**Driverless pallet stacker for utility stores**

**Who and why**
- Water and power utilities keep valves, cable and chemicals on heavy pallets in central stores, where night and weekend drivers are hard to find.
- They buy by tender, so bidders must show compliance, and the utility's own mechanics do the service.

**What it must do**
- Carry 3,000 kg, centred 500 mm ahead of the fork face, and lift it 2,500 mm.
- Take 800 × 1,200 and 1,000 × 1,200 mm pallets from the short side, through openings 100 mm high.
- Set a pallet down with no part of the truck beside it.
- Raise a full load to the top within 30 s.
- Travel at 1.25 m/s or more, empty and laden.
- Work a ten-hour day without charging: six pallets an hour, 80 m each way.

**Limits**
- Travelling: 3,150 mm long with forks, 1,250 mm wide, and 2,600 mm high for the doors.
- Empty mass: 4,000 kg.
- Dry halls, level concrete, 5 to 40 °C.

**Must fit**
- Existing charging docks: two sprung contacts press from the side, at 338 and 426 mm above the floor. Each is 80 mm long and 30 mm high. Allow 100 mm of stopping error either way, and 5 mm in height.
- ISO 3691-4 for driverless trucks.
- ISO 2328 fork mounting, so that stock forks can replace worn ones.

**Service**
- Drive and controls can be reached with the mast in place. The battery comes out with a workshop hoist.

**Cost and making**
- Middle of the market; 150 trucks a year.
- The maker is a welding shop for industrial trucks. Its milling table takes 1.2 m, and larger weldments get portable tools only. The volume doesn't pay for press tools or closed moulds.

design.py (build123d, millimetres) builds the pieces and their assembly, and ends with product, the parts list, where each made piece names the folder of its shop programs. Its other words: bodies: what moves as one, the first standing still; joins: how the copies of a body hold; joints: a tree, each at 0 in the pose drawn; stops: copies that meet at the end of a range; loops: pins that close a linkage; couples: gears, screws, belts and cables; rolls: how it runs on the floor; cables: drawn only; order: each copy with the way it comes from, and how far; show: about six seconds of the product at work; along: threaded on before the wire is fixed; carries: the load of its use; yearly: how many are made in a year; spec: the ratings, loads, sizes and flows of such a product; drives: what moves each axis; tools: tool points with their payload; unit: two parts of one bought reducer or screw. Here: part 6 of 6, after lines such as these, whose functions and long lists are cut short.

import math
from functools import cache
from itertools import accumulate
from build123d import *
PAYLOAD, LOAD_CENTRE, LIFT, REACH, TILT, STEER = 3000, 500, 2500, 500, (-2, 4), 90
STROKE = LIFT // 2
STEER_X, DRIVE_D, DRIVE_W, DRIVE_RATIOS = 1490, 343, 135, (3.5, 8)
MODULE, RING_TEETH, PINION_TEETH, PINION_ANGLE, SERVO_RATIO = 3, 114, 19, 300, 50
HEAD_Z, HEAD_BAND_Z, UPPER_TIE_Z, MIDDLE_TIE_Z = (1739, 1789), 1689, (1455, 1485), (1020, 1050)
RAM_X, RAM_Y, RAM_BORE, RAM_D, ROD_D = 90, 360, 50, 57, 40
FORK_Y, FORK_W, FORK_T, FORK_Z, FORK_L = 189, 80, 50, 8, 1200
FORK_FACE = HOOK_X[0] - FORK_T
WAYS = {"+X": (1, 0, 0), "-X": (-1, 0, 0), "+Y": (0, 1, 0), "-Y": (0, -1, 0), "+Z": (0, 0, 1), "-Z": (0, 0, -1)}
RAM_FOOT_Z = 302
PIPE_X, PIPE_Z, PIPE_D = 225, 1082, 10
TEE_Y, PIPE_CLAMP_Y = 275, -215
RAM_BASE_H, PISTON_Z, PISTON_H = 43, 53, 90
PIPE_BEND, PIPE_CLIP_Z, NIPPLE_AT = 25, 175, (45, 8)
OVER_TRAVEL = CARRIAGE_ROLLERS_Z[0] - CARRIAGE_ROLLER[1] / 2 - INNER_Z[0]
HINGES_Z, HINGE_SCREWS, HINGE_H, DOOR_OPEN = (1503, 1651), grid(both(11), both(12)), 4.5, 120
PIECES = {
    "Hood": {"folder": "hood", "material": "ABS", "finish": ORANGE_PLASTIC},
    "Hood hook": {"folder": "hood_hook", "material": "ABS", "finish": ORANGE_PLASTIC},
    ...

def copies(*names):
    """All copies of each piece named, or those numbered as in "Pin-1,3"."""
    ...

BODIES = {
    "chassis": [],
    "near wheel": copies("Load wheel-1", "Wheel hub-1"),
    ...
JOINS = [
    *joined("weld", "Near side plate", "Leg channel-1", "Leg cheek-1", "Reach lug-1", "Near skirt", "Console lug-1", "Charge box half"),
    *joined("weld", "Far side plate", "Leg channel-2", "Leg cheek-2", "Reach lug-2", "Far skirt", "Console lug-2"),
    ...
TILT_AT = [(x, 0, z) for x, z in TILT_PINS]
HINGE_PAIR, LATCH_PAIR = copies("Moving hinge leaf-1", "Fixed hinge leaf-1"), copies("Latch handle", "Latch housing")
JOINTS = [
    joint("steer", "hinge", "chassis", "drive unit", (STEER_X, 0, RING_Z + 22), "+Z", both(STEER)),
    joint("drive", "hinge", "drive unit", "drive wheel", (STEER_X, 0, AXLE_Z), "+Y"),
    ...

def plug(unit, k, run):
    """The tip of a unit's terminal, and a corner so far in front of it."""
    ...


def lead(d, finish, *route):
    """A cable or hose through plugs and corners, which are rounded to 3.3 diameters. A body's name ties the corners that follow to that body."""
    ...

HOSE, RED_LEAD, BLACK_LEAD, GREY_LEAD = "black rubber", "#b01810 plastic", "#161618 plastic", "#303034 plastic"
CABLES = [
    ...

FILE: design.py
    lead(5, GREY_LEAD, plug("computer", 0, 20), (1238, -282.5, 1520), (1238, -283, 1498), (1238, -375, 1498)),  # pendant
    lead(4, BLACK_LEAD, plug("radio", 3, 42), (1235, 334, 1705), (1235, 334, 1781)),  # antenna
    lead(4, BLACK_LEAD, plug("radio", 2, 107), (1300, 297, 1743), (1300, -334, 1743), (1235, -334, 1743), (1235, -334, 1781)),  # antenna
    lead(4, GREY_LEAD, plug("board", 5, 10), (1240, 110, 1742), (1240, 0, 1742), (1240, 0, 1779)),  # beacon
    lead(6, GREY_LEAD, plug("switch", 3, 27), (1245, 206, 1705), (1245, 206, 1829), (1245, 158, 2040), (1245, 0, 2040), (1245, 0, 2101), (1267, 0, 2157), (1267, 0, 2166)),  # lidar
    lead(4, GREY_LEAD, plug("computer", 3, 8), (1245, -206, 1685), (1245, -206, 1828), (1245, -159, 2039), (1253, -2, 2039), (1253, -2, 2112), (1352, -2, 2112), (1352, -24, 2026), (1456, -24, 1986.9), (1477.2, -18, 1986.9), (1487.3, -18, 1965.1)),  # floor camera
    lead(4, GREY_LEAD, plug("board", 2, 83), (1235, -100, 1600), (1235, -206, 1755), (1235, -206, 1830), (1235, -153, 2038), (1235, 6, 2038), (1235, 6, 2112), (1312, 3, 2112), (1382.9, 0, 2117), (1382.9, 0, 2062.9), (1412.9, 0, 2062.9)),  # rear lamp
    lead(4, GREY_LEAD, plug("board", 4, 106), (1258, -96, 1597), (1238, -216, 1751), (1238, -216, 1829), (1214, -187, 1955), (1214, -230, 1955), (1214, -250, 2050), (1258, -250, 2050), (1258, -298, 2050)),  # near lamp
    lead(4, GREY_LEAD, plug("board", 7, 48), (1200, 240, 1599), (1236, 240, 1781), (1236, 215, 1781), (1214, 189, 1953), (1214, 267, 1953), (1214, 267, 2050), (1258, 267, 2050), (1258, 298, 2050)),  # far lamp
]


def put(names, *moves):
    """A step: the copies, then the way and the travel of each straight move from their place outward."""
    step = {"put": [names] if names[0] == "@" else copies(*names.split(" + "))}
    ways = [WAYS.get(way, way) for way in moves[::2]]
    if len(ways) > 1:
        step["path"] = [[v * travel for v in way] for way, travel in zip(ways, moves[1::2])]
    elif ways:
        step.update({"from": list(ways[0]), "travel": moves[1]})
    return step


def group(name, *steps):
    return {"group": name, "steps": list(steps)}


def under_head(step):
    """A step for which the inner mast hangs 200 higher, in the crane."""
    later = copies("Piston", "Piston seal", "Guide strip", "Ram rod", "Rod sleeve", "Rod washer", "Rod bolt")
    return {**step, "aside": {name: [0, 0, 200] for body in ("inner mast", "near sheave", "far sheave") for name in BODIES[body] if name not in later}}


ORDER = [
    # Chassis weldment
    put("Near side plate"), put("Post nut-1,2,3,4", "+Y", 10), put("Leg channel-1", "+Y", 20), put("Leg cheek-1", "-Y", 10), put("Wheel bridge-1", "-Y", 10),
    put("Wheel cheek-1", "-Y", 10), put("Rear reach stop-1", "+X", 40), put("Near wheel guard", "-Y", 120), put("Bay floor", "+Y", 10), put("Front wall", "-X", 170),
    put("Bulkhead", "+X", 290),
    # The deck is welded to the rear slab and milled while nothing stands on it. After that it takes only light fillets, along its edges.
    group("deck", put("Drive deck"), put("Rear slab", "-Z", 10), put("Steering stop", "-Z", 180)),
    put("@deck", "+X", 250),
    group(
        "far side",
        put("Far side plate"), put("Post nut-5,6,7,8", "-Y", 10), put("Leg channel-2", "-Y", 20), put("Leg cheek-2", "+Y", 10), put("Wheel bridge-2", "+Y", 10),
        put("Wheel cheek-2", "+Y", 10), put("Rear reach stop-2", "+X", 40), put("Far wheel guard", "+Y", 120),
    ),
    put("@far side", "+Y", 10), put("Reach lug", "+X", 80), put("Heel slab", "-Z", 10),
    put("Encoder plate", "-Z", 10), put("Console lug", "+Z", 10),
    put("Corner slab", "+Z", 10), put("Near skirt stay", "+X", 30), put("Far skirt stay", "+X", 30), put("Near skirt", "-Y", 170),
    put("Far skirt", "+Y", 170), put("Visor-1", "-Y", 140), put("Visor-2", "+Y", 140), put("Visor leg", "+X", 120), put("Charge box half-1", "-Y", 10),
    put("Charge box half-2", "-Y", 70),
    # The chassis is painted; then the counterweight is hoisted in
    put("Counterweight slab-1", "+Z", 900), put("Counterweight slab-2", "+Z", 780),
    put("Battery slab", "+Z", 660), put("Tie rod", "+Z", 400), put("Tie rod washer-1,2", "+Z", 40),
    put("Tie rod nut-1,2", "+Z", 30), put("Side grommet", "-Y", 20), put("Skirt grommet-1", (0.946, -0.325, 0), 20),
    put("Skirt grommet-2", (0.946, 0.325, 0), 20),
    # Wheels
    put("Load wheel-1 + Wheel hub-1 + Wheel spacer-1", "-X", 230), put("Load wheel-2 + Wheel hub-2 + Wheel spacer-2", "-X", 230),
    group("near axle", put("Wheel axle-1"), put("Hub cap-1", "-Y", 10), put("Axle screw-1", "-Y", 40)),
    group("far axle", put("Wheel axle-2"), put("Hub cap-2", "+Y", 10), put("Axle screw-2", "+Y", 40)),
    put("@near axle", "-Y", 130), put("@far axle", "+Y", 130), put("Hub cap screw-1,2", "-Y", 40),
    put("Hub cap screw-3,4", "+Y", 40), put("Static strap", "+X", 10), put("Strap screw", "+X", 20), put("Toe tab", "-Y", 10),
    put("Toe tab screw", "-Y", 40),
    # Controllers, drive unit and steering
    put("Angle sensor", "+Z", 10), put("Angle sensor screw", "+Z", 40), put("Sensor hub", "+X", 10, "+Z", 40),
    put("Traction controller", "+X", 10), put("Pump controller", "+X", 10), put("Steering controller", "+X", 10), put("Converter", "+X", 10),
    put("Contactor", "+X", 10), put("Main fuse", "+X", 10), put("Steering fuse", "+X", 10), put("Controller screw", "+X", 90),
    put("Wire encoder-1", "-X", 10), put("Encoder screw-1,2", "-X", 90), put("Oil tank + Pump and valve block + Pump motor", "-Y", 20, "+Z", 30),
    put("Pack screw", "-X", 100), put("Pressure sensor", "-Y", 20), put("Slewing ring outer + Slewing ring inner", "+Z", 5, "+X", 430),
    put("Slewing ring bolt-1,2,3,4,5,7,8", "+Z", 410), put("Slewing ring bolt-6", "+Z", 80, "+X", 30),
    group(
        "gearbox",
        put("Gearbox case + Gearbox input + Gearbox layshaft + Gearbox output"), put("Drive wheel rim + Drive tyre", "-Y", 230), put("Wheel bolt", "-Y", 190),
    ),
    put("@gearbox", "-Z", 380), put("Ring gear", "+Z", 10, "+X", 30), put("Ring gear bolt", "+Z", 90),
    put("Traction stator + Traction rotor", "+Z", 110), put("Motor screw", "+Z", 330), put("Brake + Brake disc", "+Z", 80), put("Brake screw", "+Z", 100),
    group(
        "servo",
        put("Servo plate"), put("Reducer case + Reducer output + Reducer sun gear", "+Z", 60), put("Reducer screw-1,2,4", "+Z", 20, "+X", 90),
        put("Reducer screw-3", "+Z", 20, "-X", 30), put("Steering pinion", "-Z", 50), put("Pinion set screw", (0.5, -0.866, 0), 40),
        put("Steering stator + Steering rotor", "+Z", 40), put("Servo screw", "+Z", 190),
    ),
    put("Servo pillar-1,2", "+Z", 10), put("Servo pillar-3", "+Z", 10, "+X", 70), put("@servo", "+Z", 240), put("Pillar washer", "+Z", 10),
    put("Pillar bolt", "+Z", 240),
    put("Side slab-1", "+Z", 420, "+X", 240), put("Side slab-2", "+Z", 280, "+X", 240), put("Side slab-3", "+Z", 140, "+X", 240),
    put("Side slab-4", "+X", 240), put("Side rod", "+Z", 600), put("Tie rod washer-3,4", "+Z", 40), put("Tie rod nut-3,4", "+Z", 30),
    # Reach frame
    group(
        "reach frame",
        put("Reach floor"), put("Reach rail", "-Z", 10), put("Reach stub-1,2", "-Y", 40), put("Reach stub-3,4", "+Y", 40), put("Frame lug", "-Z", 10),
        put("Frame line bracket", "-Z", 10), put("Reach cheek-1", "-Y", 10), put("Reach cheek-2", "+Y", 10), put("Cross plate", "-X", 290),
        put("Cheek root", "-X", 270), put("Trunnion dowel", "+Z", 30), put("Reach roller-1,2", "-Y", 50), put("Reach roller-3,4", "+Y", 50),
        put("Side shim-1,2", "-Y", 20), put("Side shim-3,4", "+Y", 20), put("Side pad-1,2", "-Y", 20), put("Side pad-3,4", "+Y", 20), put("Line grommet-1", "+X", 20),
    ),
    group("near reach cylinder", put("Reach barrel-1 + Reach rod-1"), put("Eye spacer-1,3", "+Z", 20)),
    group("far reach cylinder", put("Reach barrel-2 + Reach rod-2"), put("Eye spacer-2,4", "+Z", 20)),
    put("@reach frame", "-X", 1080), put("Front reach stop", "-X", 300), put("Reach stop screw-1,2", "+Y", 40, "-X", 280),
    put("Reach stop screw-3,4", "-Y", 40, "-X", 280), put("@near reach cylinder", "-Z", 10), put("@far reach cylinder", "-Z", 10),
    put("Eye spacer-5,6,7,8", "-Z", 20), put("Eye bolt", "-Z", 100),
    # Mast and forks
    group("near piston", put("Piston-1"), put("Piston seal-1", "-Z", 40), put("Guide strip-1", "-Z", 30), put("Guide strip-2", "+Z", 50), put("Ram rod-1", "+Z", 40)),
    group("near gland", put("Ram gland-1"), put("Rod guide-1", "-Z", 30), put("Rod wiper-1", "+Z", 20)),
    group(
        "near ram",
        put("Ram base-1"), put("Ram barrel-1", "+Z", 20), put("Ram collar-1", "+Z", 30), put("@near piston", "+Z", 1380), put("@near gland", "+Z", 100),
    ),
    group("far piston", put("Piston-2"), put("Piston seal-2", "-Z", 40), put("Guide strip-3", "-Z", 30), put("Guide strip-4", "+Z", 50), put("Ram rod-2", "+Z", 40)),
    group("far gland", put("Ram gland-2"), put("Rod guide-2", "-Z", 30), put("Rod wiper-2", "+Z", 20)),
    group(
        "far ram",
        put("Ram base-2"), put("Ram barrel-2", "+Z", 20), put("Ram collar-2", "+Z", 30), put("@far piston", "+Z", 1380), put("@far gland", "+Z", 100),
    ),
    group(
        "near sheave",
        put("Sheave-1"), put("Sheave bearing inner-1 + Sheave bearing outer-1", "-Y", 50), put("Sheave spacer-1", "+Y", 20), put("Sheave spacer-2", "-Y", 10),
    ),
    group(
        "far sheave",
        put("Sheave-2"), put("Sheave bearing inner-2 + Sheave bearing outer-2", "+Y", 50), put("Sheave spacer-3", "-Y", 20), put("Sheave spacer-4", "+Y", 10),
    ),
    group("near anchor", put("Fixed anchor-1"), put("Anchor jam nut-1", "-Z", 140)),
    group("far anchor", put("Fixed anchor-2"), put("Anchor jam nut-2", "-Z", 140)),
    group("near lifter", put("Carriage anchor-1"), put("Anchor jam nut-3", "-Z", 90)),
    group("far lifter", put("Carriage anchor-2"), put("Anchor jam nut-4", "-Z", 90)),
    group("lift pipes", put("Near lift pipe"), put("Pipe clamp", "+Y", 500), put("Pipe tee", "+Y", 30), put("Far lift pipe", "+Y", 30)),
    group("near block", put("Trunnion block-1"), put("Trunnion bush-1 + Trunnion ball-1", "+Y", 40)),
    group("far block", put("Trunnion block-2"), put("Trunnion bush-2 + Trunnion ball-2", "-Y", 40)),
    group(
        "inner mast",
        put("Head plate"), put("Near inner upright", "-Z", 70), put("Far inner upright", "-Z", 70), put("Inner tie", "+X", 10), put("Track bar", "+X", 160),
        put("Stub pad", "+X", 10), put("Roller stub-1,2", "-Y", 20), put("Roller stub-3,4", "+Y", 20), put("Carriage stop", "+Z", 40),
        put("Sheave hanger", "+X", 160), put("Round hanger", "+X", 180), put("Chain guard", "-Z", 180), put("Head band", "+Z", 120),
        # The weldment is painted before its bearings go in
        put("@near sheave", "-Z", 150), put("@far sheave", "-Z", 150), put("Pivot pin-3", "+Y", 95, "+X", 70), put("Pivot pin-4", "-Y", 95, "+X", 100),
        put("End washer-3", "-Y", 10), put("End washer-4", "+Y", 10), put("End bolt-3", "-Y", 30), put("End bolt-4", "+Y", 30),
        put("Mast roller-1,2", "-Y", 40), put("Mast roller-3,4", "+Y", 40), put("Side shim-5,6", "-Y", 20), put("Side shim-7,8", "+Y", 20),
        put("Side pad-5,6", "-Y", 20), put("Side pad-7,8", "+Y", 20), put("Upright screw", "-X", 20),
    ),
    group("near top roller", put("Top stub-1"), put("Top roller-1", "+Y", 40), put("Side shim-13", "+Y", 20), put("Side pad-13", "+Y", 20)),
    group("far top roller", put("Top stub-2"), put("Top roller-2", "-Y", 40), put("Side shim-14", "-Y", 20), put("Side pad-14", "-Y", 20)),
    group(
        "carriage",
        put("Carriage plate"), put("Hook plate", "-X", 10), put("Carriage side", "+X", 10), put("Chain lug", "+X", 10), put("Carriage stub-1,2", "-Y", 40),
        put("Carriage stub-3,4", "+Y", 40), put("Carriage roller-1,2", "-Y", 40), put("Carriage roller-3,4", "+Y", 40), put("Side shim-9,10", "-Y", 20),
        put("Side shim-11,12", "+Y", 20), put("Side pad-9,10", "-Y", 20), put("Side pad-11,12", "+Y", 20), put("@near lifter", "+Z", 80),
        put("@far lifter", "+Z", 80), put("Anchor nut-3,4", "-Z", 43, "+X", 40), put("Anchor nut-7,8", "-Z", 28, "+X", 40), put("Junction box", "+X", 130),
        put("Junction screw-1", "-Y", 16, "+X", 80), put("Junction screw-2", "-Y", 16, "+Z", 30), put("Pallet camera", "-X", 10),
        put("Pallet sensor", "-X", 10), put("Pallet camera screw", "-X", 60), put("Cable gland", "+Z", 20),
    ),
    group("near trunnion", put("Trunnion plate-1"), put("Trunnion pin-1", "+Y", 70)),
    group("far trunnion", put("Trunnion plate-2"), put("Trunnion pin-2", "-Y", 70)),
    group(
        "near fork",
        put("Near fork"), put("Fork cable cover-1,2", "+Y", 10), put("Cover screw-1,2,3,4,5,6,7,8", "+Y", 30), put("Fork tip-1", "-X", 10),
        put("Tip sensor-1", "-X", 30), put("Tip washer-1,2", "-X", 30), put("Tip screw-1,2", "-X", 60),
    ),
    group(
        "far fork",
        put("Far fork"), put("Fork cable cover-3,4", "-Y", 10), put("Cover screw-9,10,11,12,13,14,15,16", "-Y", 30), put("Fork tip-2", "-X", 10),
        put("Tip sensor-2", "-X", 30), put("Tip washer-3,4", "-X", 30), put("Tip screw-3,4", "-X", 60),
    ),
    group(
        "mast",
        put("Near outer upright"), put("Foot tie", "+X", 10), put("Middle tie", "+X", 10), put("Upper tie", "+X", 10), put("Far outer upright", "-X", 10),
        put("Mast lug", "+X", 10), put("Near gusset", "-Y", 90), put("Far gusset", "+Y", 90), put("@near trunnion", "-Y", 10), put("@far trunnion", "+Y", 10),
        put("Ram seat-1", "-Y", 10), put("Ram seat-2", "+Y", 10), put("Conduit-1", "-Y", 10), put("Conduit-2", "+Y", 10), put("Ram saddle-1", "-Y", 30),
        put("Ram saddle-2", "+Y", 30), put("Seat knee-1", "-Y", 10), put("Seat knee-2", "+Y", 10), put("Tilt sensor", "+X", 60), put("Tilt sensor screw", "+Z", 90),
        put("@near anchor", "+Z", 130), put("@far anchor", "+Z", 130), put("Anchor nut-1,2", "-Z", 100, "+X", 30), put("Anchor nut-5,6", "-Z", 80, "+X", 30),
        put("Wire encoder-2", "+X", 60), put("Encoder screw-3,4", "+Z", 90), put("Tensioner housing + Tensioner slider", "-Z", 30, "+X", 50),
        put("@inner mast", "+Z", 1720), under_head(put("@near top roller", "+Z", 100, "-X", 130)), under_head(put("@far top roller", "+Z", 100, "-X", 130)),
        put("Stub screw-1", "-Y", 50), put("Stub screw-2", "+Y", 50), under_head(put("@near ram", "+Z", 20, "-Y", 70)),
        under_head(put("@far ram", "+Z", 20, "+Y", 70)), put("Ram strap-1", "-Y", 50), put("Ram strap-2", "+Y", 50), put("Ram strap screw-1,2", "-Y", 20),
        put("Ram strap screw-3,4", "+Y", 20), put("Port seal-1", (-0.602, -0.799, 0), 20), put("Port seal-2", (-0.602, 0.799, 0), 20),
        put("Ram elbow-1", (-0.602, -0.799, 0), 40), put("Ram elbow-2", (-0.602, 0.799, 0), 40), put("@lift pipes", "+Z", 16, "+X", 230),
        put("Pipe screw", "+Z", 60, "+X", 30), {**put("Pipe clip"), "in_place": "opened"}, put("Rod sleeve", "+Z", 60), put("Rod washer", "+Z", 10),
        put("Rod bolt", "+Z", 90), put("Cable guard", "+X", 40), put("Guard plate", "+X", 10), put("Cable guard screw", "+X", 20),
        put("@carriage", "-Z", 500), put("Mast shoe", "-Z", 10), put("Shoe screw", "-Z", 30), put("Wire arm", "+Y", 10, "+X", 200), put("Wire arm screw", "+Y", 20),
        put("@near fork", "-Y", 250), put("@far fork", "+Y", 250), put("Fork lock screw", "+Z", 70), put("Fork stop screw", "-X", 30),
        put("Trunnion shim-1", "-Y", 50), put("Trunnion shim-2", "+Y", 50), put("@near block", "-Y", 60), put("@far block", "+Y", 60),
    ),
    put("@mast", "+Z", 16, "-X", 190), put("Trunnion bolt-1", "+Z", 250, "-Y", 30), put("Trunnion bolt-2", "+Z", 250, "+Y", 30),
    put("Trunnion bolt-3", "+Z", 130, "-Y", 40), put("Trunnion bolt-4", "+Z", 130, "+Y", 40), put("Tilt barrel + Tilt rod", "-Z", 80),
    put("Pivot pin-1,2", "-Y", 95, "-Z", 70), put("End washer-1,2", "-Z", 70), put("End bolt-1,2", "+Y", 30, "-Z", 60),
    group("tray", put("Line tray"), put("Tray line bracket", "+Z", 10), put("Chain guide", "+Z", 10), put("Line grommet-2", "+X", 20), put("Energy chain", "+Z", 80)),
    put("@tray", "-Z", 80), put("Tray screw", "-Z", 40),
    # Backrest
    group("backrest", put("Backrest hoop"), put("Backrest bar", "+X", 30), put("Backrest rail", "+X", 50), put("Backrest foot", "+X", 50)),
    put("@backrest", "+Z", 180), put("Backrest bolt-1,2", "-Y", 40), put("Backrest bolt-3,4", "+Y", 40),
    # Console, battery and posts
    group(
        "console",
        put("Console"), put("Console rim", "+Z", 10), put("Console lip", "+X", 10), put("Fan", "-Z", 120), put("Fan screw", "-X", 40),
        put("Fan nut", "+X", 130), put("Disconnect", "-Z", 180), put("Console key switch", "+Z", 80), put("Panel nut-6", "+Z", 50),
        put("Panel nut-7", "-Z", 140), put("Disconnect knob", "+Z", 20), put("Gauge", "+Z", 70),
    ),
    put("@console", "+Z", 160), put("Console screw", "+Z", 40), put("Battery", "+Z", 390, "-X", 80), put("Battery screw", "+Z", 260),
    group("lid", put("Battery lid"), put("Shoulder", "+Z", 10), put("Shoulder end", (-0.985, 0, -0.174), 30)),
    put("@lid", "-X", 160, "+Z", 130), put("Lid screw", "+Z", 20),
    group("near post", put("Near post"), put("Post cap-1", "+Y", 10)),
    group("far post", put("Far post"), put("Post cap-2", "-Y", 10), put("Loom duct", (0, -0.982, -0.191), 50)),
    put("Post block-1", "-Y", 10), put("Post block-2", "+Y", 10), put("@near post", "-Y", 50), put("@far post", "+Y", 50),
    put("Post bolt-1,2,3,4", "-Y", 70), put("Post bolt-5,6,7,8", "+Y", 70),
    # Tower and cabinet
    group("lidar", put("Lidar lid"), put("Lidar + Lidar window", "-Z", 20), put("Lidar screw", "+Z", 70)),
    group(
        "tower",
        put("Tower base"), put("Arch cheek-1", "+Z", 10), put("Arch inner band", "+X", 110), put("Arch outer band", "+X", 110), put("Arch cheek-2", "+X", 30),
        put("Lidar box floor", "+Z", 10), put("Lidar box", "+Z", 10), put("Lidar box side", "+Y", 20), put("Lidar box front", "-X", 10),
        put("Side lamp arm-1", "-Y", 50), put("Side lamp arm-2", "+Y", 50), put("Rear lamp arm", "+X", 10), put("Grommet-1", (0, -0.981, 0.195), 10),
        put("Grommet-2", (0, 0.981, 0.195), 10), put("Grommet-3", "+X", 10), put("Box pillar", "+Z", 190), put("@lidar", "+Z", 80),
        put("Lidar lid screw", "+Z", 20), put("Guard pillar", "+Z", 10), put("Lidar guard", "+Z", 10), put("Guard screw", "+Z", 20),
        put("Floor camera", "+X", 20), put("Floor camera screw", (0.906, 0, 0.423), 50), put("Spot lamp-1,2", "+Z", 20), put("Spot lamp-3", "+X", 90),
        put("Lamp screw-1,2,3,4", "-Z", 70), put("Lamp screw-5,6", (-0.259, 0, -0.966), 80), put("Beacon base + Beacon dome", "+Z", 30, "-X", 110),
    ),
    group("door", put("Door"), put("Touchscreen + Touchscreen glass", "+X", 50), put("Latch housing + Latch handle", "+X", 20), put("Door screw", "-X", 50)),
    group(
        "back panel",
        put("Back panel"), put("Computer", "+X", 10), put("Safety controller", "+X", 10), put("Network switch", "+X", 10), put("Radio", "+X", 10),
        put("Unit screw", "+X", 110), put("Board spacer", "+X", 10), put("Interface board", "+X", 10), put("Board screw", "+X", 20),
    ),
    group("speaker panel", put("Near end panel"), put("Speaker", "-Y", 50), put("Speaker screw", "-Y", 30), put("Speaker nut", "+Y", 50)),
    group(
        "cabinet",
        put("Cabinet shell"), put("Tower pad", "-X", 170), put("Door jamb", "-X", 250), put("Cabinet foot-1", "-Y", 60), put("Cabinet foot-2", "+Y", 60),
        put("End wall-1", "-Y", 20), put("End wall-2", "+Y", 20), put("Near end frame", "-Y", 10), put("Far end frame", "+Y", 10),
        put("Pendant socket", "-Y", 50), put("Socket screw", "-Y", 50), put("@speaker panel", "-Y", 50), put("Far end panel", "+Y", 10),
        put("End screw-1,2,3,4", "-Y", 50), put("End screw-5,6,7,8", "+Y", 50), put("Stop button body + Stop button knob", "+X", 60),
        put("Cabinet key switch", "+X", 60), put("White button", "+X", 60), put("Green button", "+X", 60), put("Panel nut-1,2,3,4,5", "-X", 250),
        put("@door", "+X", 50), put("Fixed hinge leaf-1 + Moving hinge leaf-1", "+X", 10), put("Fixed hinge leaf-2 + Moving hinge leaf-2", "+X", 10),
        put("Hinge screw", "+X", 30), put("Hinge nut", "-X", 250), put("Latch cam", "-X", 250), put("Latch washer", "-X", 240),
        put("Latch cam screw", "-X", 250), put("Antenna", "+Z", 30), put("Antenna nut", "-Z", 10, "-X", 120), put("@tower", "+Z", 50),
        put("Tower screw", "+Z", 20), put("Beacon nut", "-Z", 16, "-X", 130), put("Arch grommet", "-Z", 20), put("@back panel", "-X", 110),
        put("Back screw", "-X", 20),
    ),
    put("@cabinet", "+Z", 10), put("Cabinet bolt-1,3,4", "-Z", 20, "+X", 30), put("Cabinet bolt-2", "-Z", 80, "+X", 30),
    # Charging contacts, bumper and covers
    group("charge face", put("Charge face"), put("Charge strip", "-Y", 20), put("Charge sleeve", "+Y", 20), put("Charge washer-1,2,3,4", "+Y", 10), put("Strip screw", "+Y", 30)),
    put("Charge spacer", "-Y", 80), put("@charge face", "-Y", 20), put("Charge washer-5,6", "-Y", 10), put("Charge face screw", "-Y", 40),
    group("near scanner", put("Scanner stand-1"), put("Scanner fender-1", "+X", 90)),
    group("far scanner", put("Scanner stand-2"), put("Scanner fender-2", "+X", 90)),
    group(
        "bumper",
        put("Bumper plate"), put("Safety edge", "-Z", 20), put("@near scanner", "+Z", 10), put("@far scanner", "+Z", 10), put("Stand screw", "+Z", 170),
        put("Scanner-1 + Scanner window-1", "+X", 100), put("Scanner-2 + Scanner window-2", "+X", 100), put("Scanner screw-1,2", (-0.707, 0.707, 0), 30),
        put("Scanner screw-3,4", (-0.707, -0.707, 0), 30),
    ),
    put("@bumper", "-Z", 160), put("Bumper bolt", "-Z", 60), put("Skirt door", "+X", 10), put("Skirt screw", "+X", 30),
    group("hood", put("Hood"), put("Hood hook", "-X", 60)),
    put("Hood buffer", "+X", 10), put("@hood", "+X", 390), put("Hood washer", "+X", 10), put("Hood screw", "+X", 30),
]

product = {
    "name": "Autonomous pallet stacker",
    "yearly": 150,
    "pieces": PIECES,
    "bodies": BODIES,
    "joins": JOINS,
    "joints": JOINTS,
    "stops": [
        {"joint": "reach", "at": 0, "between": ["Reach roller-1", "Front reach stop-1"]},
        {"joint": "reach", "at": REACH, "between": ["Reach roller-2", "Rear reach stop-1"]},
        {"joint": "lift", "at": 0, "between": ["Piston-1", "Ram base-1"]},
        {"joint": "lift", "at": STROKE, "between": ["Piston-1", "Ram gland-1"]},
        {"joint": "carriage", "at": -OVER_TRAVEL, "between": ["Carriage roller-1", "Mast shoe-1"]},
        {"joint": "carriage", "at": STROKE + OVER_TRAVEL, "between": ["Carriage roller-2", "Carriage stop-1"]},
        {"joint": "door", "at": 0, "between": ["Door-1", "Door jamb-1"]},
        {"joint": "door", "at": DOOR_OPEN, "between": ["Door-1", "Fixed hinge leaf-1"]},
        {"joint": "latch", "at": 0, "between": LATCH_PAIR},
        {"joint": "latch", "at": 90, "between": LATCH_PAIR},
    ],
    "loops": [{"between": ["tilt rod", "outer mast"], "at": list(TILT_AT[0]), "axis": [0, 1, 0]}],
    "couples": [
        {"follows": "layshaft", "drive": "drive", "ratio": DRIVE_RATIOS[1], "between": ["Gearbox layshaft-1", "Gearbox output-1"], "unit": True},
        {"follows": "traction rotor", "drive": "layshaft", "ratio": -DRIVE_RATIOS[0], "between": ["Gearbox input-1", "Gearbox layshaft-1"], "unit": True},
        {"follows": "steering pinion", "drive": "steer", "ratio": -RING_TEETH / PINION_TEETH, "between": ["Steering pinion-1", "Ring gear-1"]},
        {"follows": "steering rotor", "drive": "steering pinion", "ratio": SERVO_RATIO, "between": ["Reducer sun gear-1", "Reducer output-1"], "unit": True},
        {"follows": "carriage", "drive": "lift", "ratio": 1, "cable": True},
        {"follows": "loop", "drive": "reach", "ratio": 0.5, "cable": True},
    ],
    "rolls": {"along": [1, 0, 0], "wheels": [["drive", "Drive tyre-1"], ["near wheel", "Load wheel-1"], ["far wheel", "Load wheel-2"]], "driven_by": "drive"},
    # Motors through their gearing; cylinders at 19 MPa rated and 21 MPa at the relief valve; both reach cylinders pulling, at 8 and 10 MPa.
    "drives": [
        {"joint": "drive", "by": ["Traction stator-1", "Traction rotor-1"], "rated": 560, "peak": 1600, "speed": 480, "brake": True},
        {"joint": "steer", "by": ["Steering stator-1", "Steering rotor-1"], "rated": 700, "peak": 1000, "speed": 45, "brake": True},
        {"joint": "reach", "by": ["Reach barrel-1", "Reach rod-1"], "rated": 12000, "peak": 15000, "speed": 100, "brake": True},
        {"joint": "tilt", "by": ["Tilt barrel-1", "Tilt rod-1"], "rated": 47000, "peak": 52000, "speed": 2, "brake": True},
        {"joint": "lift", "by": ["Ram barrel-1", "Ram rod-1"], "rated": 74600, "peak": 82400, "speed": 50, "brake": True},
    ],
    "tools": [{"on": "Far fork-1", "at": [FORK_FACE - LOAD_CENTRE, 0, FORK_Z + FORK_T], "payload_kg": PAYLOAD}],
    "carries": [{"on": ["Near fork-1", "Far fork-1"], "newtons": PAYLOAD * 9.81}],
    "cables": CABLES,
    "order": ORDER,
    "show": [
        {"move": {"drive": -200}, "seconds": 1},
        {"move": {"lift": 100, "tilt": 3}, "seconds": 0.7},
        {"move": {"reach": REACH}, "seconds": 0.8},
        {"move": {"drive": 0, "steer": 60}, "seconds": 0.8},
        {"move": {"lift": STROKE, "steer": 0}, "seconds": 1.4},
        {"move": {"reach": 0, "tilt": 0}, "seconds": 0.8},
        {"move": {"lift": 0}, "seconds": 1},
    ],
    "spec": {"grams": 3600000, "size": [3200, 1100, 2300], "volts": 48, "watts": 11000, "flows": [{"of": "hydraulic oil", "bar": 210, "in": [PIPE_X + NIPPLE_AT[0], TEE_Y + NIPPLE_AT[1], MIDDLE_TIE_Z[1] - 15], "out": [RAM_X, RAM_Y, RAM_FOOT_Z + PISTON_Z + 4], "bore": 6}]},
}
